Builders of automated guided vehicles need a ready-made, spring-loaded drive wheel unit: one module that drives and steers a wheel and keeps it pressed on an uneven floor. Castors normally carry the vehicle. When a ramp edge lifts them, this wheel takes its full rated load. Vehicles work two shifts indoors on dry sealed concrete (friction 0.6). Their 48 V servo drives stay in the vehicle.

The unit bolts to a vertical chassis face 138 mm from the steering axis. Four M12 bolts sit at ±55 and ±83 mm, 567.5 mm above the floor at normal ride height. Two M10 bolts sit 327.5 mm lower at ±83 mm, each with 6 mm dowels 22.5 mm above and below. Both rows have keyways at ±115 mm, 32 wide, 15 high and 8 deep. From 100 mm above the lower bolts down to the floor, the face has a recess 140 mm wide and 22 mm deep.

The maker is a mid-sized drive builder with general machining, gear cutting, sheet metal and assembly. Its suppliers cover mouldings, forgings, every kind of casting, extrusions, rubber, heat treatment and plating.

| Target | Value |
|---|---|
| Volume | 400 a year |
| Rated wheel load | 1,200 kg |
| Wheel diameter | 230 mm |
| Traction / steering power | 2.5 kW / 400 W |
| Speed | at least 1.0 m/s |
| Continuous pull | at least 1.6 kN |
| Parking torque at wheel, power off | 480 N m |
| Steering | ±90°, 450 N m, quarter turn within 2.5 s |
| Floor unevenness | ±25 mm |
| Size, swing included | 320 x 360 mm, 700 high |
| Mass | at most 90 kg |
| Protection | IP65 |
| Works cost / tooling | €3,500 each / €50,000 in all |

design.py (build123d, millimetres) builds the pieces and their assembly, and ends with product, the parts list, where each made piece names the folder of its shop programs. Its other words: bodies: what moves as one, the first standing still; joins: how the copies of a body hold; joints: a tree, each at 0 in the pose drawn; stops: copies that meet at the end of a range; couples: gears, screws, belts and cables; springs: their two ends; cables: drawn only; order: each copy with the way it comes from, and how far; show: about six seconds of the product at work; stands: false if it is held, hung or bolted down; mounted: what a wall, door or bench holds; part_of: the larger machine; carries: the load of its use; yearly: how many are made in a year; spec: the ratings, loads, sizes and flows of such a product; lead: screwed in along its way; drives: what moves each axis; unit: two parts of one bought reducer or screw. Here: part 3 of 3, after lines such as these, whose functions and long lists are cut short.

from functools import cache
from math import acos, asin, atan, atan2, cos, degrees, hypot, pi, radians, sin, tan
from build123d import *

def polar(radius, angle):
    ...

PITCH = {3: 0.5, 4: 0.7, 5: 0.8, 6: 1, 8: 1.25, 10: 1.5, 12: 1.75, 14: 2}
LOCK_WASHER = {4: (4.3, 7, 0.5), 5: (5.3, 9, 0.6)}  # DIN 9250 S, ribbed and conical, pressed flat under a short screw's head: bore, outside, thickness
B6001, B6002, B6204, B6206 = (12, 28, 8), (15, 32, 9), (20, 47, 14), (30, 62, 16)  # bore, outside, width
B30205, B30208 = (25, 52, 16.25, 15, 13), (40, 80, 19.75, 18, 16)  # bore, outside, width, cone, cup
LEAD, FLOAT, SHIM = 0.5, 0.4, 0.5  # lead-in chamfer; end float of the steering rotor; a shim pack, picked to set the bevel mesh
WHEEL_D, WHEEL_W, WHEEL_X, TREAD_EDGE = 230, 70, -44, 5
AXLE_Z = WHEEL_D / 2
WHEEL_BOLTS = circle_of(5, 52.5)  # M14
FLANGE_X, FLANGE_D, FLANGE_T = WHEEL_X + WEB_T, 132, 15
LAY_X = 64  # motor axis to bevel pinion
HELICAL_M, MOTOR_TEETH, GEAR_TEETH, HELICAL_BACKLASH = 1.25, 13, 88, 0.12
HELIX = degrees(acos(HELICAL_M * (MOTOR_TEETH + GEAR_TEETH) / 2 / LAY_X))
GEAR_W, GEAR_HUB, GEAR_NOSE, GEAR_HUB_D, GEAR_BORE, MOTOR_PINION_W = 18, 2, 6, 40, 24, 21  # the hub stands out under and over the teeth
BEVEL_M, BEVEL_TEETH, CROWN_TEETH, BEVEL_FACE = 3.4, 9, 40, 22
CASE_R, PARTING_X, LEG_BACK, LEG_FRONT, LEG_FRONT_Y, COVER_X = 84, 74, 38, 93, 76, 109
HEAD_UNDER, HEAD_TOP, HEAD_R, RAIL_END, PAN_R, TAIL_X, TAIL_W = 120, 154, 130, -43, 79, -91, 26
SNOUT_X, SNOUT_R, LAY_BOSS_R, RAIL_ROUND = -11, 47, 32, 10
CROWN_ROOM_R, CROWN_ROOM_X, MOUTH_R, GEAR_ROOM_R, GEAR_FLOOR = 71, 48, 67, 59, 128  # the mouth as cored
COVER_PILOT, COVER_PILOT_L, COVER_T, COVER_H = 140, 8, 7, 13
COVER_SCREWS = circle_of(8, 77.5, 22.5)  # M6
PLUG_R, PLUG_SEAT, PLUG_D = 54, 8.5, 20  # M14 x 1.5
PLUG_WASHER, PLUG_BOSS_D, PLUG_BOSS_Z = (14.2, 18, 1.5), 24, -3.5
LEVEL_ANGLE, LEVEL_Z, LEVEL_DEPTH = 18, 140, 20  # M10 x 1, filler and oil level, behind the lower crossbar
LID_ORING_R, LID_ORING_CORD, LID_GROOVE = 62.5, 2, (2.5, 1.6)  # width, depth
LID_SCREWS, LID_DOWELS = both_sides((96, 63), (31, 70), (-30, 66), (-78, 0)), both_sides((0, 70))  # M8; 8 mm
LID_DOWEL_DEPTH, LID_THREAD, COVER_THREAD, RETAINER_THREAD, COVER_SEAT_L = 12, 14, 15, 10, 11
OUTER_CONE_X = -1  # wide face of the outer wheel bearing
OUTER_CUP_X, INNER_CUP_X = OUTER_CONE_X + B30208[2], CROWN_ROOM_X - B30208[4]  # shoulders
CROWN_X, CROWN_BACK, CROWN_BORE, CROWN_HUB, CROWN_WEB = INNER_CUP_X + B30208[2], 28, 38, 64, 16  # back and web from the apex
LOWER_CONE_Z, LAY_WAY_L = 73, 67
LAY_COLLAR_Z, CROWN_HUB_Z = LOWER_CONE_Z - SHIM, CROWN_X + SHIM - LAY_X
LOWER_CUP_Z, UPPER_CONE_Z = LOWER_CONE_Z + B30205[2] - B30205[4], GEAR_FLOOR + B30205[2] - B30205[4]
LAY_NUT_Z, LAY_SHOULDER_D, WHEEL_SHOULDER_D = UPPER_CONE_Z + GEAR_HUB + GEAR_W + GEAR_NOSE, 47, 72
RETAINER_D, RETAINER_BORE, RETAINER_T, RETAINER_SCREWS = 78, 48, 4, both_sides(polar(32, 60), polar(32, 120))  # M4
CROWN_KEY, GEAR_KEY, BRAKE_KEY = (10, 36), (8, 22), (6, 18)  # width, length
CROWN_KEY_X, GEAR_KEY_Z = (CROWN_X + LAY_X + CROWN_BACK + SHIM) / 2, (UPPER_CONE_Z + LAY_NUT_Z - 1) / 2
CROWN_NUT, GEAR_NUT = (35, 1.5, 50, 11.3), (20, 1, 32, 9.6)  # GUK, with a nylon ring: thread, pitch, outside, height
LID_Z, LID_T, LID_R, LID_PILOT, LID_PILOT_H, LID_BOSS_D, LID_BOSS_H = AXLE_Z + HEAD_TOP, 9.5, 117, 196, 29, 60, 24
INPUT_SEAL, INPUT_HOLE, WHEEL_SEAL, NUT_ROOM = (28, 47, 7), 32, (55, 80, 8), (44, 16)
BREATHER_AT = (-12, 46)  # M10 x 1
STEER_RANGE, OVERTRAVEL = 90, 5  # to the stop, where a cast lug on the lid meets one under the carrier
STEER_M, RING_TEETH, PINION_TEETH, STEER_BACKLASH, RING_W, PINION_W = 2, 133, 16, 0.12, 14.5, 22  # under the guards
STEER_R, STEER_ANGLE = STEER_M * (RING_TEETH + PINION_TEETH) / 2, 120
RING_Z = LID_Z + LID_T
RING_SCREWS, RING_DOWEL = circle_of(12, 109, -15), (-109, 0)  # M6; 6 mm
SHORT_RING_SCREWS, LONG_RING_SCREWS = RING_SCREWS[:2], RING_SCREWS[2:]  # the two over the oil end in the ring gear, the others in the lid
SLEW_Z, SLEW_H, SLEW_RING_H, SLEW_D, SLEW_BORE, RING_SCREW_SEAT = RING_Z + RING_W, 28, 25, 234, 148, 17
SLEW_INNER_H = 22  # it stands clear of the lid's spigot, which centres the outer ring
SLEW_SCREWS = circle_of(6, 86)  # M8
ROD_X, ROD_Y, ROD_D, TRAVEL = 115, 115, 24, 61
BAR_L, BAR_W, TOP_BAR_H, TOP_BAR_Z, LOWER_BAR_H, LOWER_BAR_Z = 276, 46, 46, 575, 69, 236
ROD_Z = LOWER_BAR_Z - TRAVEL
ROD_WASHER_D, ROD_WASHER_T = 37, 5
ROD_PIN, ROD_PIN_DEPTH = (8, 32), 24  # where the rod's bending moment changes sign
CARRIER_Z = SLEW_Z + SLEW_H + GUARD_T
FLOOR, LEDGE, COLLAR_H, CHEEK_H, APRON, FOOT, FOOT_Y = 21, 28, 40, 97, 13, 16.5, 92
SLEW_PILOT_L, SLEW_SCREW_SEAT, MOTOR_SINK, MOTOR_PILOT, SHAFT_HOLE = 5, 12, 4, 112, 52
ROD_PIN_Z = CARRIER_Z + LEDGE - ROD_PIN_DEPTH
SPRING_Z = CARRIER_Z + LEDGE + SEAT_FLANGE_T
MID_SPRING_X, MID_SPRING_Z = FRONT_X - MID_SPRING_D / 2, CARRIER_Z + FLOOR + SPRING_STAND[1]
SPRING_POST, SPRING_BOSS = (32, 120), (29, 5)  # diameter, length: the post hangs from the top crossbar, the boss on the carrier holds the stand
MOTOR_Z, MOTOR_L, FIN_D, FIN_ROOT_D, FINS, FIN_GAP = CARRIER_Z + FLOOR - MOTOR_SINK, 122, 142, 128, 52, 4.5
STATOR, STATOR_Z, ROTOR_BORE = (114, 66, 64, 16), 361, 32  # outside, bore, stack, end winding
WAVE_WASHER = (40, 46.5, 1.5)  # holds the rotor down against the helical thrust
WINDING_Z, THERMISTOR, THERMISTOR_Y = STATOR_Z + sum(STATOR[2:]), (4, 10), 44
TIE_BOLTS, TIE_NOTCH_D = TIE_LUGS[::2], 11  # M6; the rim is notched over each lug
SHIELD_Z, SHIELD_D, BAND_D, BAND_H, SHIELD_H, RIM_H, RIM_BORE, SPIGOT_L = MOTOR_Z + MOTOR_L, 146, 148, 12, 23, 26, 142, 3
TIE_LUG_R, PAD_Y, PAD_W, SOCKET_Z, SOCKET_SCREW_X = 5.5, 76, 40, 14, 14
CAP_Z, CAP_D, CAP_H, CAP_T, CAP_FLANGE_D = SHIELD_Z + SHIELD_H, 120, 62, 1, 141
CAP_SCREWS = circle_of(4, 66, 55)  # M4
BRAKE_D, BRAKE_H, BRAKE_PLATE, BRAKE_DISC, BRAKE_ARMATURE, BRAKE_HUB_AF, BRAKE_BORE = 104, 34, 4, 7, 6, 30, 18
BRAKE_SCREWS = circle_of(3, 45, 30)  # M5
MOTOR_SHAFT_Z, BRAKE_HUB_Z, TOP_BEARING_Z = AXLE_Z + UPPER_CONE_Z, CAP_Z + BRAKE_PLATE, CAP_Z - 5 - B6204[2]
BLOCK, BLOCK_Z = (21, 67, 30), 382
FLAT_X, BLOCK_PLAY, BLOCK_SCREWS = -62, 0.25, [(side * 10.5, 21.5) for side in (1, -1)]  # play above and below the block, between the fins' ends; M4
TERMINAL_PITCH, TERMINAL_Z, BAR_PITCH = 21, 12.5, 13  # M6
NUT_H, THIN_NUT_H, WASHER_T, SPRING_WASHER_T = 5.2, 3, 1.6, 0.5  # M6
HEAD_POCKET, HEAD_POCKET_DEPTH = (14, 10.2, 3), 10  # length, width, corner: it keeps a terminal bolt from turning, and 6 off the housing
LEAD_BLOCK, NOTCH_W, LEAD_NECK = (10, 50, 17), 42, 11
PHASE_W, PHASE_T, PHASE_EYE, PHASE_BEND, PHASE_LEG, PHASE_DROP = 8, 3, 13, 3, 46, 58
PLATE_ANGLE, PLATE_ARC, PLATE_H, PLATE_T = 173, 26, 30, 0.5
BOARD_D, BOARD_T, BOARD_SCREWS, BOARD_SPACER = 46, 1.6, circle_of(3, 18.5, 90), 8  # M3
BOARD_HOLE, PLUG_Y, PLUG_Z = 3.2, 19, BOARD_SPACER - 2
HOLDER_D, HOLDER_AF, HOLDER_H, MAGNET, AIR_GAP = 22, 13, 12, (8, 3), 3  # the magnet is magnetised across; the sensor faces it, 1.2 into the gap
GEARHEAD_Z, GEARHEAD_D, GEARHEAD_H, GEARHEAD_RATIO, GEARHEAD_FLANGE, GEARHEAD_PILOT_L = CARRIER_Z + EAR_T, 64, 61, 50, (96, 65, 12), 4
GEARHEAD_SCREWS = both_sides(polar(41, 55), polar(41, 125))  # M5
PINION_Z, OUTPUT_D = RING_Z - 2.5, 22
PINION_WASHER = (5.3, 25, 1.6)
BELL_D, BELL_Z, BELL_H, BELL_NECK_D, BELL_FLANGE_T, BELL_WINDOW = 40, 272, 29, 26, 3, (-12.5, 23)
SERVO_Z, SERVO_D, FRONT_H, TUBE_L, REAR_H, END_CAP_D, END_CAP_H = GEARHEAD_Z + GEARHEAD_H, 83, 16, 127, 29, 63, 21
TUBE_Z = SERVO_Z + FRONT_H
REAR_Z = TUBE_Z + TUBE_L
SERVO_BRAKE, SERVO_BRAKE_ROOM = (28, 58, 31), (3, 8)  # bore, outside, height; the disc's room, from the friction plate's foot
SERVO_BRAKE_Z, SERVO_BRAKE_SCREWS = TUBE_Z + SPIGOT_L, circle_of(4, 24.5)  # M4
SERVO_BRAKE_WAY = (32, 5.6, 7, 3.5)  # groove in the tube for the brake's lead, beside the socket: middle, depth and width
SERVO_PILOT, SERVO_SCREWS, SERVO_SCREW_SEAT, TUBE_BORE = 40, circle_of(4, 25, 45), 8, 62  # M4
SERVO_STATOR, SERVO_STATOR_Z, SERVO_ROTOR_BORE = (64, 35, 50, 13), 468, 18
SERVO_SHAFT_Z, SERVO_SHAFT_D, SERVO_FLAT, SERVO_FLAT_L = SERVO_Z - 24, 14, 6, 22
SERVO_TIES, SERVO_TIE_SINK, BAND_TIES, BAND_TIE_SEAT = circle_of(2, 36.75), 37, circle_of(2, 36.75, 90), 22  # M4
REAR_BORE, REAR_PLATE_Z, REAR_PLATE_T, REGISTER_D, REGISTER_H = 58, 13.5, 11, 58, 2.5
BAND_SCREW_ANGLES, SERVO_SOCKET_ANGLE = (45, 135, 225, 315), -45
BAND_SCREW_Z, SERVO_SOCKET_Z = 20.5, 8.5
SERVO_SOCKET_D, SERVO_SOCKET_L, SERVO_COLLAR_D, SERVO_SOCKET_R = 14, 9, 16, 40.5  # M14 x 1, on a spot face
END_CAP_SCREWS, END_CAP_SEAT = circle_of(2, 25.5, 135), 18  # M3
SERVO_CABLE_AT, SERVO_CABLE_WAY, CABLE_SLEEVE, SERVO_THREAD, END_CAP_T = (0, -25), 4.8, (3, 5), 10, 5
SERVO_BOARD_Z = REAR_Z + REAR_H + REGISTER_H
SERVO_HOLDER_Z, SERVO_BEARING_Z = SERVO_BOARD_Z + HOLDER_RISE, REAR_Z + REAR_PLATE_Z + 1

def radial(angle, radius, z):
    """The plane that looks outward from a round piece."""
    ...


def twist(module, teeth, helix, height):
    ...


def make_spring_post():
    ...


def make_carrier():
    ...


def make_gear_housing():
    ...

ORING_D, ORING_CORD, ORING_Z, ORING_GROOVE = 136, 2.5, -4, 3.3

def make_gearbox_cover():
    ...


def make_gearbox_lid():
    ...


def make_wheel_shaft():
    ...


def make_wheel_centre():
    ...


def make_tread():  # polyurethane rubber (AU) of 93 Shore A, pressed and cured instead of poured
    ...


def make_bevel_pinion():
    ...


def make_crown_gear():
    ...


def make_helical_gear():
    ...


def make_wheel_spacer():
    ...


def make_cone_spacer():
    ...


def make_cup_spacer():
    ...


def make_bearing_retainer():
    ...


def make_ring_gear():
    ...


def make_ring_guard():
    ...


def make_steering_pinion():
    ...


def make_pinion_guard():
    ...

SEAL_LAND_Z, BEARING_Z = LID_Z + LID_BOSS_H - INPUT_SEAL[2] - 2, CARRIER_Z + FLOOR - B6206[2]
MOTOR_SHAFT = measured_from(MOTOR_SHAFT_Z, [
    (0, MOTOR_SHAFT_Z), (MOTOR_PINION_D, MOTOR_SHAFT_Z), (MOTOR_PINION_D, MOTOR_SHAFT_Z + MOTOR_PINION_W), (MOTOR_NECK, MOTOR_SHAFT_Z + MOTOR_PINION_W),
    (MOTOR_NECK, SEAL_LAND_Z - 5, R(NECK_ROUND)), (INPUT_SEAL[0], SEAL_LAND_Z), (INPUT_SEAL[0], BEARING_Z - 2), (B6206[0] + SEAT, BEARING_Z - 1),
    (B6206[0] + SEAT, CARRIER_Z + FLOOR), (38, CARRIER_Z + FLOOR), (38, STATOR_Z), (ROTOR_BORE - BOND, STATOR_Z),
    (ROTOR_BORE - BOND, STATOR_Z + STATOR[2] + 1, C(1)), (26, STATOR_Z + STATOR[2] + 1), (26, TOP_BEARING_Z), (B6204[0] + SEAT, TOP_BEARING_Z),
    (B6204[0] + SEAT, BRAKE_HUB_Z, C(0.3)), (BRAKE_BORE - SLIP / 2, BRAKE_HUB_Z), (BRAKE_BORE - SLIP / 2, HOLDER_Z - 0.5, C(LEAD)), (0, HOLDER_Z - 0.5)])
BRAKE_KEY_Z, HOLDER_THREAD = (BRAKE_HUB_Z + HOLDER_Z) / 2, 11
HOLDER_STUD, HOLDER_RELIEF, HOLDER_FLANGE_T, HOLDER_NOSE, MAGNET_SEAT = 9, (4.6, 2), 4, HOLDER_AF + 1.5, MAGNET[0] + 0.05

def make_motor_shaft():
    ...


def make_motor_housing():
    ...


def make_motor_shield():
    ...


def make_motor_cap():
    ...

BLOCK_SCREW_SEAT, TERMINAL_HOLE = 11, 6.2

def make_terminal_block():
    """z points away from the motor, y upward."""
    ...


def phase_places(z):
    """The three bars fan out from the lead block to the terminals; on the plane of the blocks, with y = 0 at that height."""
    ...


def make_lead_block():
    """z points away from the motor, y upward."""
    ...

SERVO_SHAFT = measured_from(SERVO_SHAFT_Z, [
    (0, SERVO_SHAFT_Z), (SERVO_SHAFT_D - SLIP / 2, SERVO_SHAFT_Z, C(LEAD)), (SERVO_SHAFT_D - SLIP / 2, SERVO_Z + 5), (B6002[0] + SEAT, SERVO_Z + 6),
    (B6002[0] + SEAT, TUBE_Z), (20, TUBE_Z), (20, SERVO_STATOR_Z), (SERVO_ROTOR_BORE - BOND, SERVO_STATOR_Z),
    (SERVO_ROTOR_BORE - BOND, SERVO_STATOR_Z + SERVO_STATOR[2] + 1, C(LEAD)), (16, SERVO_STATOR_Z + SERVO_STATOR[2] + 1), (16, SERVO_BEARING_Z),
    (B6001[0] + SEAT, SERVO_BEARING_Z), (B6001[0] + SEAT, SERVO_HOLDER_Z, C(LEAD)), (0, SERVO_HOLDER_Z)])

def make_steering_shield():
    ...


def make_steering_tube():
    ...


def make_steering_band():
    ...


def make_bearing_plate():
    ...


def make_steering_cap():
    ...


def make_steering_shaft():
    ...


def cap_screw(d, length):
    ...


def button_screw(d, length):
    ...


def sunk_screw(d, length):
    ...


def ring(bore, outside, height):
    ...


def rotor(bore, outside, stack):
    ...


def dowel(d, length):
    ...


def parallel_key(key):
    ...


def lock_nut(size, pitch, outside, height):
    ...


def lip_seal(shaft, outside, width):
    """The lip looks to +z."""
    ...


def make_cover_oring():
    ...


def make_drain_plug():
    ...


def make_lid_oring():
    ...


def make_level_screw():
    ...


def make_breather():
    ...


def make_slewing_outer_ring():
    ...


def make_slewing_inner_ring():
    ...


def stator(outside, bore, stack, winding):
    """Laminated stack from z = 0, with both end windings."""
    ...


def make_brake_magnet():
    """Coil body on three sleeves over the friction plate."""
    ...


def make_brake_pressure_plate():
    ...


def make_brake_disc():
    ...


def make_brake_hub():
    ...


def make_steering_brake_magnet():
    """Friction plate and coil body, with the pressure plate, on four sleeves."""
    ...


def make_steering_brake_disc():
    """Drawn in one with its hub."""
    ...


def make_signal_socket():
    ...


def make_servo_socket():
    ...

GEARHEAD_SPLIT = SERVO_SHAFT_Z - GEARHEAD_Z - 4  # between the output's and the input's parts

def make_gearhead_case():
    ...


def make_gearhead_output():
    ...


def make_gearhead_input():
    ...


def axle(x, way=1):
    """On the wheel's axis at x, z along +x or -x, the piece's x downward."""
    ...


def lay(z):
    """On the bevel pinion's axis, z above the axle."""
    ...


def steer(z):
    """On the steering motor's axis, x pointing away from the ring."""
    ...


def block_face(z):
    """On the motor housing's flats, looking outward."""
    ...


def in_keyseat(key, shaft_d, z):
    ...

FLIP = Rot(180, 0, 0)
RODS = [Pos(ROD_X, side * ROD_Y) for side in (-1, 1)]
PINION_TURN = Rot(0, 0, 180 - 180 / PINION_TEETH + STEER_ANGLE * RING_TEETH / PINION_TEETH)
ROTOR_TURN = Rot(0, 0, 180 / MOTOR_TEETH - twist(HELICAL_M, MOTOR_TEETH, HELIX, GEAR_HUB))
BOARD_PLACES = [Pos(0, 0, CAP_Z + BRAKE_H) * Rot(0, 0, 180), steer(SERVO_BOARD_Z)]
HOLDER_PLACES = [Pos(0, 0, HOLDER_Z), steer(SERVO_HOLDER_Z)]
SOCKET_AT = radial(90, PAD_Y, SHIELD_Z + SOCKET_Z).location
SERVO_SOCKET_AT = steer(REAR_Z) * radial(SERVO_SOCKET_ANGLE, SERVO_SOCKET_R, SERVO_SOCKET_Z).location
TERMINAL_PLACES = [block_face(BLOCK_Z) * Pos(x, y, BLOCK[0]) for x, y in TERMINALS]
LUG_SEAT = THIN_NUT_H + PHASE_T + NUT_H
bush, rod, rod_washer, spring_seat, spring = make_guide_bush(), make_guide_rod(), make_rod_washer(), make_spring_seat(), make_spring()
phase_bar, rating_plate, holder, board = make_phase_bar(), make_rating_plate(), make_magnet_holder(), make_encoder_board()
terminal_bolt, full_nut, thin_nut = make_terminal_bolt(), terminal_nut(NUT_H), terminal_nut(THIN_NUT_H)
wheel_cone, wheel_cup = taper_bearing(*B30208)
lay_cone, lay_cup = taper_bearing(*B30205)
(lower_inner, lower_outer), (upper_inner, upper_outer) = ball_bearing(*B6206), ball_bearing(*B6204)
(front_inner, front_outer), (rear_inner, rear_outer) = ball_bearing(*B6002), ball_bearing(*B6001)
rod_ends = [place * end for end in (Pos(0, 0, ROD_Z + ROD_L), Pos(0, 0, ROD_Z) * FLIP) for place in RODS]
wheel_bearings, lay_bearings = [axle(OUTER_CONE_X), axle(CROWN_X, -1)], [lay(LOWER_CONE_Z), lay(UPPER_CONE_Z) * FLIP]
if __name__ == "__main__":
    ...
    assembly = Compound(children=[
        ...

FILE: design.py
        Pos(MID_SPRING_X, 0, TOP_BAR_Z - SPRING_POST[1]) * make_spring_post(),  # Spring post-1
        Pos(MID_SPRING_X, 0, TOP_BAR_Z + TOP_BAR_H) * cap_screw(8, 60),  # Post screw-1
        *[place * Pos(0, 0, SPRING_Z) * spring for place in RODS],  # Spring
        *[place * Pos(0, 0, ROD_Z) * rod for place in RODS],  # Guide rod
        *[place * Pos(0, 0, CARRIER_Z + LEDGE) * spring_seat for place in RODS],  # Spring seat
        *[place * radial(0, -ROD_PIN[1] / 2, ROD_PIN_Z).location * dowel(*ROD_PIN) for place in RODS],  # Rod pin
        *[place * rod_washer for place in rod_ends],  # Rod washer
        *[place * Pos(0, 0, ROD_WASHER_T) * cap_screw(8, 20) for place in rod_ends],  # Rod screw
        Pos(0, 0, CARRIER_Z) * make_carrier(),  # Carrier-1
        *[Pos(x, y, CARRIER_Z + SLEW_SCREW_SEAT) * cap_screw(8, 30) for x, y in SLEW_SCREWS],  # Carrier screw
        Pos(0, 0, CARRIER_Z) * make_ring_guard(),  # Ring guard-1
        Pos(0, 0, SLEW_Z) * make_slewing_inner_ring(),  # Slewing inner ring-1
        Pos(0, 0, SLEW_Z) * make_slewing_outer_ring(),  # Slewing outer ring-1
        *[Pos(x, y, SLEW_Z + RING_SCREW_SEAT) * cap_screw(6, 40) for x, y in LONG_RING_SCREWS],  # Ring screw
        *[Pos(x, y, SLEW_Z + RING_SCREW_SEAT) * cap_screw(6, 30) for x, y in SHORT_RING_SCREWS],  # Short ring screw
        Pos(*RING_DOWEL, LID_Z + 1) * dowel(6, 35),  # Ring dowel-1
        Pos(0, 0, RING_Z) * make_ring_gear(),  # Ring gear-1
        Pos(0, 0, LID_Z) * make_gearbox_lid(),  # Gearbox lid-1
        *[Pos(x, y, RING_Z - 0.2) * sunk_screw(8, 20) for x, y in LID_SCREWS],  # Lid screw
        *[Pos(x, y, LID_Z - LID_DOWEL_DEPTH + 1) * dowel(8, 20) for x, y in LID_DOWELS],  # Lid dowel
        Pos(*BREATHER_AT, RING_Z) * make_breather(),  # Breather-1
        Pos(0, 0, LID_Z + LID_BOSS_H) * FLIP * lip_seal(*INPUT_SEAL),  # Input seal-1
        Pos(0, 0, AXLE_Z) * make_gear_housing(),  # Gear housing-1
        axle(COVER_X) * make_gearbox_cover(),  # Gearbox cover-1
        axle(COVER_X + ORING_Z) * make_cover_oring(),  # Cover O-ring-1
        *[axle(COVER_X + COVER_T) * Pos(x, y) * cap_screw(6, 20) for x, y in COVER_SCREWS],  # Cover screw
        axle(COVER_X + PLUG_SEAT) * Pos(PLUG_R, 0) * ring(*PLUG_WASHER),  # Sealing washer-1
        axle(COVER_X + PLUG_SEAT + PLUG_WASHER[2]) * Pos(PLUG_R, 0) * make_drain_plug(),  # Drain plug-1
        radial(LEVEL_ANGLE, HEAD_R - 0.5, AXLE_Z + LEVEL_Z).location * make_level_screw(),  # Oil level screw-1
        Pos(0, 0, LID_Z - LID_GROOVE[1]) * make_lid_oring(),  # Lid O-ring-1
        lay(0) * make_bevel_pinion(),  # Bevel pinion-1
        lay(LAY_COLLAR_Z) * ring(B30205[0] + 0.1, 35, SHIM),  # Pinion shim-1
        *[place * lay_cone for place in lay_bearings],  # Pinion bearing cone
        *[place * lay_cup for place in lay_bearings],  # Pinion bearing cup
        lay(LOWER_CONE_Z + B30205[3]) * make_cone_spacer(),  # Cone spacer-1
        lay(LOWER_CUP_Z + B30205[4]) * make_cup_spacer(),  # Cup spacer-1
        lay(GEAR_FLOOR) * make_bearing_retainer(),  # Bearing retainer-1
        *[lay(GEAR_FLOOR + RETAINER_T - 0.2) * Pos(x, y) * sunk_screw(4, 12) for x, y in RETAINER_SCREWS],  # Retainer screw
        lay(0) * in_keyseat(GEAR_KEY, GEAR_BORE, GEAR_KEY_Z) * parallel_key(GEAR_KEY),  # Gear key-1
        lay(UPPER_CONE_Z + GEAR_HUB) * make_helical_gear(),  # Helical gear-1
        lay(LAY_NUT_Z) * lock_nut(*GEAR_NUT),  # Gear nut-1
        axle(FLANGE_X) * make_wheel_shaft(),  # Wheel shaft-1
        axle(SNOUT_X + 1) * lip_seal(*WHEEL_SEAL),  # Wheel seal-1
        *[place * wheel_cone for place in wheel_bearings],  # Wheel bearing cone
        *[place * wheel_cup for place in wheel_bearings],  # Wheel bearing cup
        axle(OUTER_CONE_X + B30208[3]) * make_wheel_spacer(),  # Wheel spacer-1
        axle(CROWN_X) * ring(B30208[0] + 0.1, 50, SHIM),  # Crown shim-1
        axle(0) * in_keyseat(CROWN_KEY, CROWN_BORE, CROWN_KEY_X) * parallel_key(CROWN_KEY),  # Crown key-1
        axle(LAY_X) * make_crown_gear(),  # Crown gear-1
        axle(LAY_X + CROWN_BACK) * lock_nut(*CROWN_NUT),  # Crown nut-1
        axle(WHEEL_X) * make_wheel_centre(),  # Wheel centre-1
        axle(WHEEL_X) * make_tread(),  # Tread-1
        *[axle(WHEEL_X, -1) * Pos(x, y) * cap_screw(14, 30) for x, y in WHEEL_BOLTS],  # Wheel bolt
        Pos(0, 0, MOTOR_SHAFT_Z) * ROTOR_TURN * make_motor_shaft(),  # Motor shaft-1
        Pos(0, 0, STATOR_Z) * rotor(ROTOR_BORE, STATOR[1] - 1.6, STATOR[2]),  # Traction rotor-1
        Pos(0, 0, STATOR_Z) * stator(*STATOR),  # Traction stator-1
        Pos(0, THERMISTOR_Y, WINDING_Z) * dowel(*THERMISTOR),  # Thermistor-1
        Pos(0, 0, BEARING_Z) * lower_inner,  # Lower bearing inner-1
        Pos(0, 0, BEARING_Z) * lower_outer,  # Lower bearing outer-1
        Pos(0, 0, TOP_BEARING_Z) * upper_inner,  # Upper bearing inner-1
        Pos(0, 0, TOP_BEARING_Z) * upper_outer,  # Upper bearing outer-1
        Pos(0, 0, TOP_BEARING_Z + B6204[2]) * ring(*WAVE_WASHER),  # Wave washer-1
        Pos(0, 0, MOTOR_Z) * make_motor_housing(),  # Motor housing-1
        Pos(0, 0, SHIELD_Z) * make_motor_shield(),  # Motor shield-1
        *[Pos(x, y, SHIELD_Z + BAND_H) * cap_screw(6, 140) for x, y in TIE_BOLTS],  # Tie bolt
        Pos(0, 0, CAP_Z) * make_brake_magnet(),  # Brake magnet-1
        Pos(0, 0, BRAKE_HUB_Z + BRAKE_DISC) * make_brake_pressure_plate(),  # Brake pressure plate-1
        Pos(0, 0, BRAKE_HUB_Z + 0.05) * ROTOR_TURN * make_brake_disc(),  # Brake disc-1
        Pos(0, 0, BRAKE_HUB_Z) * ROTOR_TURN * make_brake_hub(),  # Brake hub-1
        ROTOR_TURN * in_keyseat(BRAKE_KEY, BRAKE_BORE, BRAKE_KEY_Z) * parallel_key(BRAKE_KEY),  # Brake key-1
        *[Pos(x, y, CAP_Z + BRAKE_H) * cap_screw(5, 45) for x, y in BRAKE_SCREWS],  # Brake screw
        *[place * holder for place in HOLDER_PLACES],  # Magnet holder
        *[place * Pos(0, 0, HOLDER_H - MAGNET[1]) * dowel(*MAGNET) for place in HOLDER_PLACES],  # Encoder magnet
        *[place * Pos(0, 0, BOARD_SPACER + BOARD_T) * Rot(0, 180, 0) * board for place in BOARD_PLACES],  # Encoder board
        *[place * Pos(x, y) * ring(3.2, 6, BOARD_SPACER) for place in BOARD_PLACES for x, y in BOARD_SCREWS],  # Board spacer
        *[place * Pos(x, y, BOARD_SPACER + BOARD_T) * cap_screw(3, 16) for place in BOARD_PLACES for x, y in BOARD_SCREWS],  # Board screw
        Pos(0, 0, CAP_Z) * make_motor_cap(),  # Motor cap-1
        *[Pos(x, y, CAP_Z + CAP_T) * ring(*LOCK_WASHER[4]) for x, y in CAP_SCREWS],  # Cap lock washer
        *[Pos(x, y, CAP_Z + CAP_T + LOCK_WASHER[4][2]) * button_screw(4, 8) for x, y in CAP_SCREWS],  # Cap screw
        SOCKET_AT * make_signal_socket(),  # Signal socket-1
        *[SOCKET_AT * Pos(side * SOCKET_SCREW_X, 0, 2) * cap_screw(4, 8) for side in (1, -1)],  # Socket screw
        block_face(BLOCK_Z) * make_terminal_block(),  # Terminal block-1
        *[block_face(BLOCK_Z) * Pos(x, y, BLOCK_SCREW_SEAT) * cap_screw(4, 16) for x, y in BLOCK_SCREWS],  # Block screw
        block_face(SHIELD_Z - LEAD_BLOCK[2]) * make_lead_block(),  # Lead block-1
        *[block_face(BLOCK_Z) * Pos(0, 0, BLOCK[0] + THIN_NUT_H) * place * phase_bar for place in phase_places(BLOCK_Z)],  # Phase bar
        *[place * Pos(0, 0, HEAD_POCKET_DEPTH - BLOCK[0]) * FLIP * terminal_bolt for place in TERMINAL_PLACES],  # Terminal bolt
        *[place * thin_nut for place in TERMINAL_PLACES],  # Terminal base nut
        *[place * Pos(0, 0, z) * full_nut for z in (LUG_SEAT - NUT_H, LUG_SEAT + WASHER_T + SPRING_WASHER_T) for place in TERMINAL_PLACES],  # Terminal nut
        *[place * Pos(0, 0, LUG_SEAT) * ring(6.4, 12, WASHER_T) for place in TERMINAL_PLACES],  # Terminal washer
        *[place * Pos(0, 0, LUG_SEAT + WASHER_T) * ring(6.4, 12, SPRING_WASHER_T) for place in TERMINAL_PLACES],  # Terminal spring washer
        *[Pos(0, 0, z) * Rot(0, 0, PLATE_ANGLE - PLATE_ARC / 2) * rating_plate for z in (BLOCK_Z - PLATE_H - 1, BLOCK_Z + BLOCK[2] + 1)],  # Rating plate
        steer(BELL_Z) * make_pinion_guard(),  # Pinion guard-1
        steer(GEARHEAD_Z) * make_gearhead_case(),  # Gearhead case-1
        steer(GEARHEAD_Z) * PINION_TURN * make_gearhead_output(),  # Gearhead output-1
        steer(GEARHEAD_Z + GEARHEAD_SPLIT) * make_gearhead_input(),  # Gearhead input-1
        *[steer(GEARHEAD_Z + GEARHEAD_FLANGE[2]) * Pos(x, y) * cap_screw(5, 25) for x, y in GEARHEAD_SCREWS],  # Gearhead screw
        steer(PINION_Z) * PINION_TURN * make_steering_pinion(),  # Steering pinion-1
        steer(PINION_Z - PINION_WASHER[2]) * ring(*PINION_WASHER),  # Pinion washer-1
        steer(PINION_Z - PINION_WASHER[2]) * FLIP * ring(*LOCK_WASHER[5]),  # Pinion lock washer-1
        steer(PINION_Z - PINION_WASHER[2] - LOCK_WASHER[5][2]) * FLIP * button_screw(5, 16),  # Pinion screw-1
        steer(SERVO_Z) * make_steering_shield(),  # Steering shield-1
        *[steer(SERVO_Z + SERVO_SCREW_SEAT) * Pos(x, y) * cap_screw(4, 16) for x, y in SERVO_SCREWS],  # Shield screw
        steer(TUBE_Z) * make_steering_tube(),  # Steering tube-1
        steer(SERVO_STATOR_Z) * stator(*SERVO_STATOR),  # Steering stator-1
        steer(SERVO_STATOR_Z) * rotor(SERVO_ROTOR_BORE, SERVO_STATOR[1] - 1.2, SERVO_STATOR[2]),  # Steering rotor-1
        steer(SERVO_SHAFT_Z) * make_steering_shaft(),  # Steering shaft-1
        steer(TUBE_Z - B6002[2]) * front_inner,  # Front bearing inner-1
        steer(TUBE_Z - B6002[2]) * front_outer,  # Front bearing outer-1
        steer(SERVO_BEARING_Z) * rear_inner,  # Rear bearing inner-1
        steer(SERVO_BEARING_Z) * rear_outer,  # Rear bearing outer-1
        steer(SERVO_BRAKE_Z) * make_steering_brake_magnet(),  # Steering brake magnet-1
        steer(SERVO_BRAKE_Z) * make_steering_brake_disc(),  # Steering brake disc-1
        *[steer(SERVO_BRAKE_Z + SERVO_BRAKE[2]) * Pos(x, y) * cap_screw(4, 40) for x, y in SERVO_BRAKE_SCREWS],  # Steering brake screw

        steer(REAR_Z + REAR_PLATE_Z) * make_bearing_plate(),  # Bearing plate-1
        steer(REAR_Z) * make_steering_band(),  # Steering band-1
        steer(REAR_Z + REAR_PLATE_Z) * Pos(*SERVO_CABLE_AT) * ring(*CABLE_SLEEVE, SERVO_BOARD_Z - REAR_Z - REAR_PLATE_Z),  # Cable sleeve-1
        *[steer(REAR_Z) * radial(angle, SERVO_D / 2, BAND_SCREW_Z).location * button_screw(4, 20) for angle in BAND_SCREW_ANGLES],  # Band screw
        *[steer(REAR_Z - SERVO_TIE_SINK) * Pos(x, y) * cap_screw(4, 100) for x, y in SERVO_TIES],  # Steering tie bolt
        *[steer(REAR_Z + BAND_TIE_SEAT) * Pos(x, y) * cap_screw(4, 30) for x, y in BAND_TIES],  # Band tie bolt
        SERVO_SOCKET_AT * make_servo_socket(),  # Servo socket-1
        steer(REAR_Z + REAR_H) * make_steering_cap(),  # Steering cap-1
        *[steer(REAR_Z + REAR_H + END_CAP_SEAT) * Pos(x, y) * cap_screw(3, 22) for x, y in END_CAP_SCREWS],  # Steering cap screw
    ])


# ================================================================ product
def copies(name, count):
    return [f"{name}-{k + 1}" for k in range(count)]


def one(*names):
    return [f"{name}-1" for name in names]


def made(material, finish):
    return {"material": material, "finish": finish}


def bought(name, finish="steel", grams=None, *threads, material=None):
    extras = {"grams": grams, "threads": list(threads), "material": material}
    return {"bought": name, "finish": finish, **{word: value for word, value in extras.items() if value}}


def thread(d, z0, z1, male=False, at=(0, 0), pitch=None):
    return {"male": male, "d": d, "pitch": pitch or PITCH[d], "from": [*at, z0], "to": [*at, z1]}


def put(names, way=(0, 0, 1), travel=60):
    return {"put": one(names) if isinstance(names, str) else names, "from": list(way), "travel": travel}


def group(name, *steps):
    return {"group": name, "steps": list(steps)}


def first(*names):
    return {"put": one(*names)}


def lead(d, finish, place, *points):
    """A cable on the carrier, through (point, direction) pairs in the coordinates of a place."""
    turn = Location((0, 0, 0), place.orientation)
    return {"d": d, "finish": finish, "through": [["carrier", list((place * Pos(*p)).position), list((turn * Pos(*way)).position)] for p, way in points]}


UP, DOWN, FRONT, BACK = (0, 0, 1), (0, 0, -1), (1, 0, 0), (-1, 0, 0)
STEER_XY = polar(STEER_R, STEER_ANGLE)
IRON, GEAR_STEEL, FREE_CUTTING, ALUMINIUM = "ductile iron", "case-hardening steel 16MnCr5", "free-cutting steel 11SMnPb30", "aluminium 6061-T6"
DARK, GREY, BRIGHT = "#4a4c4f paint", "#737578 paint", "zinc steel"
MADE = {
    "Lower crossbar": made("steel C45", BRIGHT), "Top crossbar": made("steel C45", BRIGHT), "Guide bush": made("phosphor bronze", "bronze"),
    "Middle spring": made("spring steel", "steel"), "Spring post": made("steel C45", BRIGHT), "Spring stand": made(ALUMINIUM, "aluminium"),
    "Spring": made("spring steel", "steel"), "Guide rod": made("alloy steel 42CrMo4", "chrome"), "Spring seat": made("steel C45", BRIGHT),
    "Rod washer": made("steel C45", BRIGHT), "Carrier": made(IRON, GREY), "Ring guard": made("steel DC01", BRIGHT), "Ring gear": made(GEAR_STEEL, "steel"),
    "Gearbox lid": made(IRON, DARK), "Gear housing": made(IRON, DARK), "Gearbox cover": made(IRON, DARK), "Bevel pinion": made(GEAR_STEEL, "steel"),
    "Cone spacer": made(FREE_CUTTING, "steel"), "Cup spacer": made(FREE_CUTTING, "steel"), "Wheel spacer": made(FREE_CUTTING, "steel"),
    "Bearing retainer": made("mild steel S235", "steel"), "Helical gear": made(GEAR_STEEL, "steel"), "Wheel shaft": made("alloy steel 42CrMo4", "steel"),
    "Crown gear": made(GEAR_STEEL, "steel"), "Wheel centre": made(IRON, "#38393b paint"), "Tread": made("rubber", "#f2a468 plastic"),
    "Motor shaft": made(GEAR_STEEL, "steel"), "Motor housing": made("aluminium 6063-T6", "#242527 paint"), "Motor shield": made(ALUMINIUM, DARK),
    "Motor cap": made("aluminium 5052-H32", "aluminium"), "Magnet holder": made("brass C360", "brass"), "Encoder board": made("FR4", "green plastic"),
    "Terminal block": made("phenolic laminate", "light grey plastic"), "Lead block": made("phenolic laminate", "light grey plastic"),
    "Phase bar": made("copper", "tin"), "Rating plate": made("aluminium 5052-H32", "aluminium"), "Pinion guard": made(FREE_CUTTING, BRIGHT),
    "Steering pinion": made(GEAR_STEEL, "steel"), "Steering shield": made(ALUMINIUM, "aluminium"), "Steering tube": made("aluminium 6063-T6", "#8f9194 paint"),
    "Steering band": made(ALUMINIUM, "aluminium"), "Bearing plate": made(ALUMINIUM, "aluminium"), "Steering cap": made(ALUMINIUM, "aluminium"),
    "Steering shaft": made("steel C45", "steel"),
}
PLANNED_THREADS = {
    "Magnet holder": [thread(6, -HOLDER_RELIEF[1], -HOLDER_STUD, male=True)],
    "Motor shaft": [thread(6, MOTOR_SHAFT[-1][1], MOTOR_SHAFT[-1][1] - HOLDER_THREAD)],
    "Steering shaft": [thread(6, SERVO_SHAFT[-1][1], SERVO_SHAFT[-1][1] - HOLDER_THREAD)],
}
SLEWING = "four-point slewing bearing 148 x 234 x 28, sealed, raceways 55 to 62 HRC"
TRACTION = "frameless servo motor 48 V 62 A 2500 W 3000 rpm"
STEERING = "frameless servo motor 48 V 10.6 A 400 W 3000 rpm"
BRAKE = "spring-applied brake 16 N m 24 V 30 W"
STEERING_BRAKE = "spring-applied brake 1.5 N m 24 V 7 W"
GEARHEAD = "planetary gearbox 50:1, two stages, 65 N m, taper roller output bearings, long shaft DIN 5480 W18x1.25"
BOUGHT = {
    **{name: {"bought": size} for name, size in {
        "Rod pin": "ISO2338 8x32", "Ring dowel": "ISO2338 6x35", "Lid dowel": "ISO2338 8x20",
        "Carrier screw": "ISO4762 M8x30", "Ring screw": "ISO4762 M6x40", "Short ring screw": "ISO4762 M6x30", "Lid screw": "ISO10642 M8x20",
        "Retainer screw": "ISO10642 M4x12", "Brake screw": "ISO4762 M5x45",
        "Board screw": "ISO4762 M3x16", "Cap screw": "ISO7380 M4x8", "Socket screw": "ISO4762 M4x8", "Block screw": "ISO4762 M4x16",
        "Terminal spring washer": "DIN137 M6", "Gearhead screw": "ISO4762 M5x25",
        "Pinion screw": "ISO7380 M5x16", "Shield screw": "ISO4762 M4x16", "Steering brake screw": "ISO4762 M4x40", "Band screw": "ISO7380 M4x20", "Steering tie bolt": "ISO4762 M4x100", "Band tie bolt": "ISO4762 M4x30",
        "Steering cap screw": "ISO4762 M3x22", "Cover O-ring": "ORING 136x2.5", "Encoder magnet": "MAGNET 8x3",
        "Upper bearing inner": "BEARING 6204", "Upper bearing outer": "BEARING 6204", "Front bearing inner": "BEARING 6002",
        "Front bearing outer": "BEARING 6002", "Rear bearing inner": "BEARING 6001", "Rear bearing outer": "BEARING 6001"}.items()},
    "Wheel bolt": bought("ISO4762 M14x30", "blackened steel"), "Rod screw": bought("ISO4762 M8x20", BRIGHT), "Post screw": bought("ISO4762 M8x60", BRIGHT),
    "Cover screw": bought("ISO4762 M6x20", BRIGHT), "Tie bolt": bought("ISO4762 M6x140", BRIGHT),
    **{name: bought(size, "tin", material="brass C360") for name, size in {
        "Terminal bolt": "ISO4017 M6x35", "Terminal base nut": "ISO4035 M6", "Terminal nut": "ISO4032 M6", "Terminal washer": "ISO7089 M6"}.items()},
    "Slewing inner ring": bought(SLEWING, "steel", 2250, *[thread(8, SLEW_H, SLEW_H - SLEW_INNER_H, at=at) for at in SLEW_SCREWS]),
    "Slewing outer ring": bought(SLEWING, "steel", 2300),
    "Pinion bearing cone": bought("taper roller bearing 30205", "steel", 100), "Pinion bearing cup": bought("taper roller bearing 30205", "steel", 50),
    "Wheel bearing cone": bought("taper roller bearing 30208", "steel", 290), "Wheel bearing cup": bought("taper roller bearing 30208", "steel", 135),
    "Lower bearing inner": bought("ball bearing 6206-2RS", "steel", 70), "Lower bearing outer": bought("ball bearing 6206-2RS", "steel", 130),
    "Input seal": bought("lip seal DIN 3760 A28x47x7", "black rubber", 12, material="rubber NBR"),
    "Wheel seal": bought("lip seal DIN 3760 A55x80x8", "black rubber", 32, material="rubber NBR"),
    "Breather": bought("gearbox breather M10x1", "brass", 15, thread(10, 0, -8, male=True, pitch=1)),
    "Drain plug": bought("sealing plug DIN 908 M14x1.5", "blackened steel", 15, thread(14, 0, -12, male=True, pitch=1.5)),
    "Sealing washer": bought("sealing washer DIN 7603 A14x18x1.5", "copper", 1.3),
    "Oil level screw": bought("taper socket screw DIN 906 M10x1, with thread sealant", "blackened steel", 4, thread(10, 0, -8, male=True, pitch=1)),
    "Lid O-ring": bought("O-ring 163 x 2 NBR, laid oval", "black rubber", 2, material="rubber NBR"),
    "Pinion shim": bought("shims DIN 988 25x35, 0.5 in all", "steel", 2), "Crown shim": bought("shims DIN 988 40x50, 0.5 in all", "steel", 2.8),
    "Wave washer": bought("bearing preload wave washer 40 x 46.5, 3 free, 350 N at 1.5", "blackened steel", 2),  # drawn flat at its fitted height
    "Gear nut": bought("self-locking slotted nut GUK M20x1", "steel", 30, thread(GEAR_NUT[0], 0, GEAR_NUT[3], pitch=GEAR_NUT[1])),
    "Crown nut": bought("self-locking slotted nut GUK M35x1.5", "steel", 75, thread(CROWN_NUT[0], 0, CROWN_NUT[3], pitch=CROWN_NUT[1])),
    "Gear key": bought("parallel key DIN 6885 A8x7x22", "steel", 9), "Crown key": bought("parallel key DIN 6885 A10x8x36", "steel", 21),
    "Brake key": bought("parallel key DIN 6885 A6x6x18", "steel", 5),
    "Cap lock washer": bought("ribbed locking washer DIN 9250 S4", BRIGHT, 0.1), "Pinion lock washer": bought("ribbed locking washer DIN 9250 S5", BRIGHT, 0.2),
    "Pinion washer": bought("washer 5.3 x 25 x 1.6", "steel", 6), "Board spacer": bought("nylon spacer 3.2 x 6 x 8", "white plastic", 0.2, material="PA6"),
    "Traction stator": bought(TRACTION, "copper", 4200), "Traction rotor": bought(TRACTION, "steel", 1150),
    "Thermistor": bought("PTC thermistor 140 C, DIN 44081, epoxy coated", "white plastic", 1),
    "Cable sleeve": bought("silicone sleeving 3 x 5, 18 long", "black rubber", 0.3, material="silicone"),
    "Steering stator": bought(STEERING, "copper", 1000), "Steering rotor": bought(STEERING, "steel", 260),
    "Brake magnet": bought(BRAKE, "blackened steel", 1150, *[thread(3, BRAKE_H, BRAKE_H - 9, at=(-x, -y)) for x, y in BOARD_SCREWS]),
    "Brake pressure plate": bought(BRAKE, "steel", 320), "Brake disc": bought(BRAKE, "brown plastic", 80), "Brake hub": bought(BRAKE, "steel", 76),
    "Steering brake magnet": bought(STEERING_BRAKE, "blackened steel", 330), "Steering brake disc": bought(STEERING_BRAKE, "steel", 40),
    "Gearhead case": bought(GEARHEAD, "aluminium", 1050, *[thread(4, GEARHEAD_H, GEARHEAD_H - 10, at=at) for at in SERVO_SCREWS]),
    "Gearhead output": bought(GEARHEAD, "steel", 350, thread(5, PINION_Z + 0.5 - GEARHEAD_Z, PINION_Z + 16.5 - GEARHEAD_Z)),
    "Gearhead input": bought(GEARHEAD, "steel", 70),
    "Signal socket": bought("M8 flange socket, 8 poles, keyed, 30 V 1.5 A", "steel", 15),
    "Servo socket": bought("hub-motor panel socket M14x1, 9 poles, keyed, 3 x 25 A 60 V and 6 x 2 A", "blackened steel", 12,
                           thread(SERVO_SOCKET_D, 0, -SERVO_SOCKET_L, male=True, pitch=1)),
}
ROTOR_RATIO = GEAR_TEETH / MOTOR_TEETH
BAR_END_X, BAR_END_Z = FLAT_X - BLOCK[0] - THIN_NUT_H - PHASE_T + PHASE_LEG, BLOCK_Z + TERMINAL_Z + PHASE_DROP
SIGNAL_Y, SIGNAL_Z, RISER_Y = PAD_Y - 8, SHIELD_Z + SOCKET_Z, (BRAKE_D + CAP_D) / 4 - CAP_T / 2
RISER_Z, BRAKE_TOP, INWARD = SIGNAL_Z + SIGNAL_Y - RISER_Y, CAP_Z + BRAKE_H, (0, -1, 0)
SERVO_WINDING, SERVO_PINS_R = SERVO_STATOR_Z + sum(SERVO_STATOR[2:]) - REAR_Z, SERVO_SOCKET_R - SERVO_SOCKET_L
SERVO_INWARD, SERVO_PLUG_Z = (*polar(-1, SERVO_SOCKET_ANGLE), 0), REAR_H + REGISTER_H + PLUG_Z
CABLES = [
    *[lead(5, finish, Pos(), ((BAR_END_X, side * BAR_PITCH, BAR_END_Z), FRONT), ((-8, side * 43, WINDING_Z), (0.4, side * 0.6, -0.7)))
      for side, finish in ((1, "brown plastic"), (-1, "grey plastic"))],
    # The middle lead passes over its neighbour and follows the end winding, outside the way of the rotor's upper bearing
    lead(5, "black plastic", Pos(), ((BAR_END_X, 0, BAR_END_Z), FRONT), ((-30, -5, BAR_END_Z + 2), (1.1, -1, 0.4)),
         ((-17, -40, BAR_END_Z + 3), (0.8, -1, -0.4)), ((9, -46, WINDING_Z), (0.7, 0.3, -0.7))),
    lead(3, "grey plastic", Pos(), ((-1.5, SIGNAL_Y, SIGNAL_Z), INWARD), ((-1.5, RISER_Y, RISER_Z), UP), ((0, RISER_Y, BRAKE_TOP + PLUG_Z - 9.5), UP),
         ((0, RISER_Y - 9.5, BRAKE_TOP + PLUG_Z), INWARD), ((0, PLUG_Y, BRAKE_TOP + PLUG_Z), INWARD)),
    lead(2, "red plastic", Pos(), ((2, SIGNAL_Y, SIGNAL_Z), INWARD), ((4, RISER_Y, RISER_Z), UP), ((6, RISER_Y, BRAKE_TOP - 18), UP),
         ((6, BRAKE_D / 2 - 0.4, BRAKE_TOP - 8), (0, -0.7, 0.7))),
    lead(1.5, "white plastic", Pos(), ((0, SIGNAL_Y, SIGNAL_Z - 2.5), INWARD), ((0, 54, SIGNAL_Z - 2.5), INWARD), ((0, THERMISTOR_Y, SHIELD_Z), DOWN),
         ((0, THERMISTOR_Y, WINDING_Z + THERMISTOR[1]), DOWN)),
    *[lead(2.8, finish, steer(REAR_Z) * Rot(0, 0, SERVO_SOCKET_ANGLE), ((SERVO_PINS_R, y, SERVO_SOCKET_Z - 1.5), BACK),
           ((SERVO_PINS_R - 10, y, SERVO_SOCKET_Z - 11.5), DOWN), ((SERVO_PINS_R - 10, y, SERVO_WINDING), DOWN))
      for y, finish in ((-3, "brown plastic"), (0, "black plastic"), (3, "grey plastic"))],
    lead(1.5, "grey plastic", steer(REAR_Z), ((*polar(SERVO_PINS_R, SERVO_SOCKET_ANGLE), SERVO_SOCKET_Z + 2.5), SERVO_INWARD), ((10, -19, 7), (-0.9, -0.4, -0.1)), ((*SERVO_CABLE_AT, REAR_PLATE_Z), UP),
         ((*SERVO_CABLE_AT, SERVO_PLUG_Z - 4.6), UP), ((0, SERVO_CABLE_AT[1] + 4.6, SERVO_PLUG_Z), (0, 1, 0)), ((0, -PLUG_Y, SERVO_PLUG_Z), (0, 1, 0))),
    # The steering brake's lead passes over the end winding and down the tube's groove
    lead(1.5, "red plastic", steer(REAR_Z) * Rot(0, 0, SERVO_SOCKET_ANGLE), ((SERVO_PINS_R, SERVO_BRAKE_WAY[1], SERVO_SOCKET_Z), BACK),
         ((26.5, SERVO_BRAKE_WAY[1], 3), DOWN), ((29.5, SERVO_BRAKE_WAY[1], -6), (1, 0, -0.6)), ((33.7, SERVO_BRAKE_WAY[1], -13), DOWN),
         ((33.7, SERVO_BRAKE_WAY[1], -88), DOWN), ((28.5, SERVO_BRAKE_WAY[1], -97), BACK)),
]

product = {
    "name": "AGV spring-loaded steer-and-drive wheel unit",
    "yearly": 400,
    "pieces": {**{name: {"folder": name.lower().replace(" ", "_"), **piece, **({"threads": PLANNED_THREADS[name]} if name in PLANNED_THREADS else {})}
                  for name, piece in MADE.items()}, **BOUGHT},
    "bodies": {
        "frame": one("Lower crossbar", "Top crossbar", "Middle spring", "Spring post", "Post screw") + copies("Guide bush", 4) + copies("Spring", 2),
        "carrier": one("Carrier", "Ring guard", "Slewing inner ring", "Traction stator", "Thermistor", "Lower bearing outer", "Upper bearing outer", "Wave washer", "Motor housing",
                       "Motor shield", "Brake magnet", "Brake pressure plate", "Motor cap", "Signal socket", "Terminal block", "Lead block", "Pinion guard",
                       "Gearhead case", "Steering shield", "Steering tube", "Steering stator", "Front bearing outer", "Rear bearing outer",
                       "Bearing plate", "Steering band", "Cable sleeve", "Servo socket", "Steering cap", "Steering brake magnet", "Spring stand")
        + [copy for name, count in {
            "Guide rod": 2, "Spring seat": 2, "Rod pin": 2, "Rod washer": 4, "Rod screw": 4, "Carrier screw": 6, "Tie bolt": 2, "Brake screw": 3,
            "Encoder board": 2, "Board spacer": 6, "Board screw": 6, "Cap lock washer": 4, "Cap screw": 4, "Socket screw": 2, "Block screw": 2, "Phase bar": 3,
            "Terminal bolt": 3, "Terminal base nut": 3, "Terminal nut": 6, "Terminal washer": 3, "Terminal spring washer": 3,
            "Rating plate": 2, "Gearhead screw": 4, "Shield screw": 4, "Steering brake screw": 4, "Band screw": 4,
            "Steering tie bolt": 2, "Band tie bolt": 2, "Steering cap screw": 2}.items() for copy in copies(name, count)],
        "gearbox": one("Gear housing", "Gearbox lid", "Ring gear", "Slewing outer ring", "Ring dowel", "Breather", "Input seal", "Gearbox cover", "Cover O-ring",
                       "Sealing washer", "Drain plug", "Oil level screw", "Lid O-ring", "Cup spacer", "Bearing retainer", "Wheel seal")
        + copies("Ring screw", 10) + copies("Short ring screw", 2) + copies("Lid screw", 7) + copies("Lid dowel", 2) + copies("Cover screw", 8) + copies("Retainer screw", 4)
        + copies("Pinion bearing cup", 2) + copies("Wheel bearing cup", 2),
        "wheel": one("Wheel shaft", "Wheel spacer", "Crown shim", "Crown key", "Crown gear", "Crown nut", "Wheel centre", "Tread") + copies("Wheel bolt", 5) + copies("Wheel bearing cone", 2),
        "bevel pinion": one("Bevel pinion", "Pinion shim", "Cone spacer", "Gear key", "Helical gear", "Gear nut") + copies("Pinion bearing cone", 2),
        "traction rotor": one("Motor shaft", "Traction rotor", "Lower bearing inner", "Upper bearing inner", "Brake disc", "Brake hub", "Brake key", "Magnet holder", "Encoder magnet"),
        "steering pinion": one("Gearhead output", "Steering pinion", "Pinion washer", "Pinion lock washer", "Pinion screw"),
        "steering rotor": one("Steering shaft", "Steering rotor", "Steering brake disc", "Gearhead input", "Front bearing inner", "Rear bearing inner") + ["Magnet holder-2", "Encoder magnet-2"],
    },
    # Every screw and both magnet holders are set with medium threadlocker, which is not listed as a join
    "joins": [[f"Guide bush-{k + 1}", bar, "press"] for k, bar in enumerate(one("Lower crossbar", "Lower crossbar", "Top crossbar", "Top crossbar"))]
    + [[copy, f"{host}-1", "press"] for name, count, host in (
        ("Spring seat", 2, "Carrier"), ("Lid dowel", 2, "Gear housing"), ("Ring dowel", 1, "Gearbox lid"), ("Input seal", 1, "Gearbox lid"), ("Wheel seal", 1, "Gear housing"),
        ("Wheel bearing cone", 2, "Wheel shaft"), ("Pinion bearing cone", 2, "Bevel pinion"), ("Crown gear", 1, "Wheel shaft"), ("Helical gear", 1, "Bevel pinion"),
        ("Lower bearing inner", 1, "Motor shaft"), ("Upper bearing inner", 1, "Motor shaft"),
        ("Front bearing inner", 1, "Steering shaft"), ("Rear bearing inner", 1, "Steering shaft"),
        ("Cable sleeve", 1, "Bearing plate"), ("Pinion guard", 1, "Carrier"), ("Spring stand", 1, "Carrier")) for copy in copies(name, count)]
    + [[f"Encoder magnet-{k}", f"Magnet holder-{k}", "glue"] for k in (1, 2)] + [[plate, "Motor housing-1", "glue"] for plate in copies("Rating plate", 2)]
    + [[*one(*pair), "glue"] for pair in (("Traction rotor", "Motor shaft"), ("Traction stator", "Motor housing"), ("Thermistor", "Traction stator"),
                                         ("Steering rotor", "Steering shaft"), ("Steering brake disc", "Steering shaft"), ("Steering stator", "Steering tube"))]
    + [["Tread-1", "Wheel centre-1", "overmould"]],  # the polyurethane cures on the primed rim
    "joints": [
        {"name": "suspension", "type": "slide", "on": "frame", "moves": "carrier", "at": [ROD_X, ROD_Y, TOP_BAR_Z], "axis": UP, "range": [0, TRAVEL]},
        {"name": "steer", "type": "hinge", "on": "carrier", "moves": "gearbox", "at": [0, 0, SLEW_Z + SLEW_H / 2], "axis": UP, "range": [-STEER_RANGE, STEER_RANGE]},
        {"name": "wheel", "type": "hinge", "on": "gearbox", "moves": "wheel", "at": [(OUTER_CUP_X + INNER_CUP_X) / 2, 0, AXLE_Z], "axis": FRONT},
        {"name": "bevel pinion", "type": "hinge", "on": "gearbox", "moves": "bevel pinion", "at": [LAY_X, 0, AXLE_Z + GEAR_FLOOR], "axis": UP},
        {"name": "traction rotor", "type": "hinge", "on": "gearbox", "moves": "traction rotor", "at": [0, 0, SEAL_LAND_Z], "axis": UP},
        {"name": "steering pinion", "type": "hinge", "on": "carrier", "moves": "steering pinion", "at": [*STEER_XY, GEARHEAD_Z], "axis": UP},
        {"name": "steering rotor", "type": "hinge", "on": "carrier", "moves": "steering rotor", "at": [*STEER_XY, TUBE_Z], "axis": UP},
    ],
    "stops": [{"joint": "suspension", "at": 0, "between": ["Rod washer-1", "Top crossbar-1"]},
              {"joint": "suspension", "at": TRAVEL, "between": ["Rod washer-3", "Lower crossbar-1"]}],
    "couples": [
        {"follows": "bevel pinion", "drive": "wheel", "ratio": -CROWN_TEETH / BEVEL_TEETH, "between": ["Bevel pinion-1", "Crown gear-1"]},
        {"follows": "traction rotor", "drive": "bevel pinion", "ratio": -ROTOR_RATIO, "between": ["Motor shaft-1", "Helical gear-1"]},
        {"follows": "steering pinion", "drive": "steer", "ratio": -RING_TEETH / PINION_TEETH, "between": ["Steering pinion-1", "Ring gear-1"]},
        {"follows": "steering rotor", "drive": "steering pinion", "ratio": GEARHEAD_RATIO, "between": ["Gearhead input-1", "Gearhead output-1"], "unit": True},
    ],
    # The three springs press the wheel down with 1.6 to 6.5 kN, all that their wire endures, and the vehicle's castors carry the rest of its weight.
    # The rated 11.8 kN is what wheel and bearings take when a bump lifts the castors, and the unit stands on the lower rod washers.
    "springs": [{"copy": f"Spring-{k + 1}", "from": ["carrier", [ROD_X, side * ROD_Y, SPRING_Z]], "to": ["frame", [ROD_X, side * ROD_Y, TOP_BAR_Z]]} for k, side in enumerate((-1, 1))]
    + [{"copy": "Middle spring-1", "from": ["carrier", [MID_SPRING_X, 0, MID_SPRING_Z]], "to": ["frame", [MID_SPRING_X, 0, TOP_BAR_Z]]}],
    "drives": [
        # 7.96 N m x 30 x 0.9 at 100 rpm; 1.27 N m x 416 x 0.85 at 7.2 rpm; twice that at the peak
        {"joint": "wheel", "by": one("Traction stator", "Traction rotor"), "rated": 215, "peak": 430, "speed": 600, "brake": True, "with": "steer"},
        {"joint": "steer", "by": one("Steering stator", "Steering rotor"), "rated": 450, "peak": 900, "speed": 43, "brake": True},
    ],
    # Both servo drives, their fuse, the contactor and the stop circuit are in the vehicle; the wiring ends at the unit's terminals and sockets.
    # 48 V 62 A, 124 A peak, from the traction drive: three M6 terminals, the phase bars, and three stator leads that are lap-brazed on their ends.
    # 24 V 1.3 A from that drive's brake output, which the stop circuit cuts: signal socket, and a two-core lead to the brake.
    #   Once the brake has lifted, the drive holds it at 12 V, so that it gives off 7.5 W under the cap.
    # 5 V 0.1 A from the vehicle's standby supply, which stays on: a four-core lead (supply and an RS-485 pair) from each socket to its encoder board.
    #   Each board is a multi-turn absolute encoder: it gives its drive the rotor's angle, for commutation, and the count of turns, for the wheel's heading.
    #   It keeps both zeros, which are taught at the test stand, and stores the count when the supply is taken away.
    # Thermistor input of the traction drive: signal socket, and a two-core lead to the thermistor on the end winding.
    # 48 V 10.6 A, 21 A peak, from the steering drive, which limits the peak's time: servo socket, and three 2.5 mm2 leads to the steering stator.
    # 24 V 0.3 A from that drive's brake output: the servo socket's last two poles, and a two-core lead to the steering brake.
    "cables": CABLES,
    "order": [
        group("layshaft", first("Bevel pinion"), put("Pinion shim", UP, 100), put(one("Pinion bearing cone", "Pinion bearing cup"), UP, 100), put(one("Cone spacer", "Cup spacer"), UP, 80),
              put(["Pinion bearing cone-2", "Pinion bearing cup-2"]), put("Bearing retainer"), put("Gear key", FRONT, 15), put("Helical gear"), put("Gear nut")),
        group("slewing", first("Slewing inner ring", "Slewing outer ring")),
        group("traction rotor", first("Motor shaft"), put("Traction rotor", UP, 170), put(one("Lower bearing inner", "Lower bearing outer"), DOWN, 115),
              put(one("Upper bearing inner", "Upper bearing outer")), put("Brake key", (ROTOR_TURN * Pos(1, 0)).position, 15)),
        group("terminals", first("Terminal block"), put(copies("Terminal bolt", 3), FRONT), put(copies("Terminal base nut", 3), BACK)),
        group("traction stator", first("Motor housing"), put("Traction stator", UP, 130), put("Thermistor"), put(copies("Rating plate", 2), BACK), put("Lead block"),
              put(["@terminals"], BACK), put(copies("Block screw", 2), BACK), put(copies("Phase bar", 3), BACK), put(copies("Terminal nut", 3), BACK),
              put(copies("Terminal washer", 3), BACK), put(copies("Terminal spring washer", 3), BACK), put(copies("Terminal nut", 6)[3:], BACK)),
        group("steering rotor", first("Steering shaft"), put("Steering rotor", UP, 110), put(one("Steering brake magnet", "Steering brake disc"), DOWN, 100), put(one("Front bearing inner", "Front bearing outer"), DOWN), put(one("Rear bearing inner", "Rear bearing outer"))),
        group("steering stator", first("Steering tube"), put("Steering stator", UP, 100)),
        group("steering band", first("Steering band"), put("Bearing plate", DOWN),
              *[put([f"Band screw-{k + 1}"], (*polar(1, STEER_ANGLE + angle), 0), 30) for k, angle in enumerate(BAND_SCREW_ANGLES)],
              put("Servo socket", (*polar(1, STEER_ANGLE + SERVO_SOCKET_ANGLE), 0), 30), put("Cable sleeve", UP, 30)),
        group("gearhead", first("Gearhead case", "Gearhead output", "Gearhead input")),
        group("cover", first("Gearbox cover"), put("Cover O-ring", BACK, 20), put("Sealing washer", FRONT, 20), put("Drain plug", FRONT, 20)),
        group("wheel", first("Wheel centre"), put("Tread", BACK, 80)),
        group("lower crossbar", first("Lower crossbar"), put(copies("Guide bush", 2))),
        group("top crossbar", first("Top crossbar"), put(copies("Guide bush", 4)[2:]), put("Spring post", DOWN), put("Post screw", UP, 80)),
        *[group(f"rod {k}", {"put": [f"Guide rod-{k}"]}, put([f"Spring seat-{k}"], UP, 320), put([f"Rod pin-{k}"], FRONT)) for k in (1, 2)],
        first("Gear housing"),
        # A tube through the cover's opening backs the outer cone while the shaft is pressed in; the inner cone is then pressed on against the shaft's flange.
        put(one("Wheel bearing cone", "Wheel bearing cup"), BACK), put("Wheel seal", BACK), put("Wheel shaft", BACK, 130),
        put("Wheel spacer", FRONT, 120), put(["Wheel bearing cone-2", "Wheel bearing cup-2"], FRONT, 100), put("Crown shim", FRONT, 80),
        {"put": ["Crown key-1"], "path": [[0, 0, -8], [70, 0, 0]]},
        put(["@layshaft"], UP, 130), put(copies("Retainer screw", 4)),
        put("Crown gear", FRONT, 80), put("Crown nut", FRONT), put(["@cover"], FRONT), put(copies("Cover screw", 8), FRONT),
        put(copies("Lid dowel", 2)), put("Lid O-ring"), put("Gearbox lid"), put(copies("Lid screw", 7)), put(one("Input seal", "Breather", "Ring dowel")),
        put("Oil level screw", (*polar(1, LEVEL_ANGLE), 0), 20),
        put("Ring gear"), put(["@slewing"]), put(copies("Ring screw", 10) + copies("Short ring screw", 2)), put("Ring guard"), put("Carrier"), put(copies("Carrier screw", 6)), put("Spring stand"),
        {"put": ["@traction rotor"], "path": [[0, 0, MOTOR_PINION_W], [0, 0, 190]], "at": [0, 0, 0], "lead": 360 / twist(HELICAL_M, MOTOR_TEETH, HELIX, 1)},
        put(["@traction stator"], UP, 200), put("Wave washer"), put("Motor shield"), put(copies("Tie bolt", 2), UP, 170), put("Signal socket", (0, 1, 0), 20), put(copies("Socket screw", 2), (0, 1, 0), 20),
        put(one("Brake magnet", "Brake pressure plate", "Brake disc", "Brake hub")), put(copies("Brake screw", 3)), put("Magnet holder"), put("Encoder magnet"),
        put(copies("Board spacer", 3)), put("Encoder board"), put(copies("Board screw", 3)), put("Motor cap"), put(copies("Cap lock washer", 4)), put(copies("Cap screw", 4)),
        put("Pinion guard", UP, 300), put(["@gearhead"], UP, 300), put(copies("Gearhead screw", 4), UP, 250),
        put("Steering pinion", DOWN), put("Pinion washer", DOWN), put("Pinion lock washer", DOWN), put("Pinion screw", DOWN),
        put("Steering shield", UP, 160), put(copies("Shield screw", 4), UP, 160), put(["@steering rotor"], UP, 180), put(copies("Steering brake screw", 4), UP, 160), put(["@steering stator"], UP, 175),
        put(copies("Steering tie bolt", 2), UP, 150), put(["@steering band"]), put(copies("Band tie bolt", 2)), put(["Magnet holder-2"]), put(["Encoder magnet-2"]),
        put(copies("Board spacer", 6)[3:]), put(["Encoder board-2"]), put(copies("Board screw", 6)[3:]), put("Steering cap"), put(copies("Steering cap screw", 2)),
        put(["@lower crossbar"], FRONT, 100), put(["@rod 1"], UP, 280), put(["@rod 2"], UP, 280), put(copies("Spring", 2) + one("Middle spring"), UP, 300), put(["@top crossbar"], UP, 180),
        put(copies("Rod washer", 2)), put(copies("Rod screw", 2)), put(copies("Rod washer", 4)[2:], DOWN), put(copies("Rod screw", 4)[2:], DOWN),
        put(["@wheel"], BACK, 100), put(copies("Wheel bolt", 5), BACK),
    ],
    "show": [{"move": {"wheel": 240}, "seconds": 1.2, "steady": True},
             {"move": {"wheel": 400, "suspension": 50}, "seconds": 0.8, "steady": True},
             {"move": {"wheel": 560, "suspension": 10}, "seconds": 0.8, "steady": True},
             {"move": {"wheel": 740, "steer": 90}, "seconds": 2.2},
             {"move": {"wheel": 1080, "steer": -45, "suspension": 0}, "seconds": 3.2}],
    "stands": False,
    "mounted": one("Top crossbar", "Lower crossbar"),
    "part_of": "automated guided vehicle",
    "carries": [{"on": ["Tread-1"], "newtons": 11800, "way": UP}],
    "spec": {"grams": 84000,
             "size": [290, 320, 634], "volts": 48, "watts": 2900,
             "ip": 65,  # the motors' joints, caps and lead block are sealed with liquid sealant, not drawn; the terminals are bare
             "loads": [{"joint": "wheel", "newton_metres": 480}, {"joint": "steer", "newton_metres": 450}]},  # the brake's torque; the rated steering torque
}
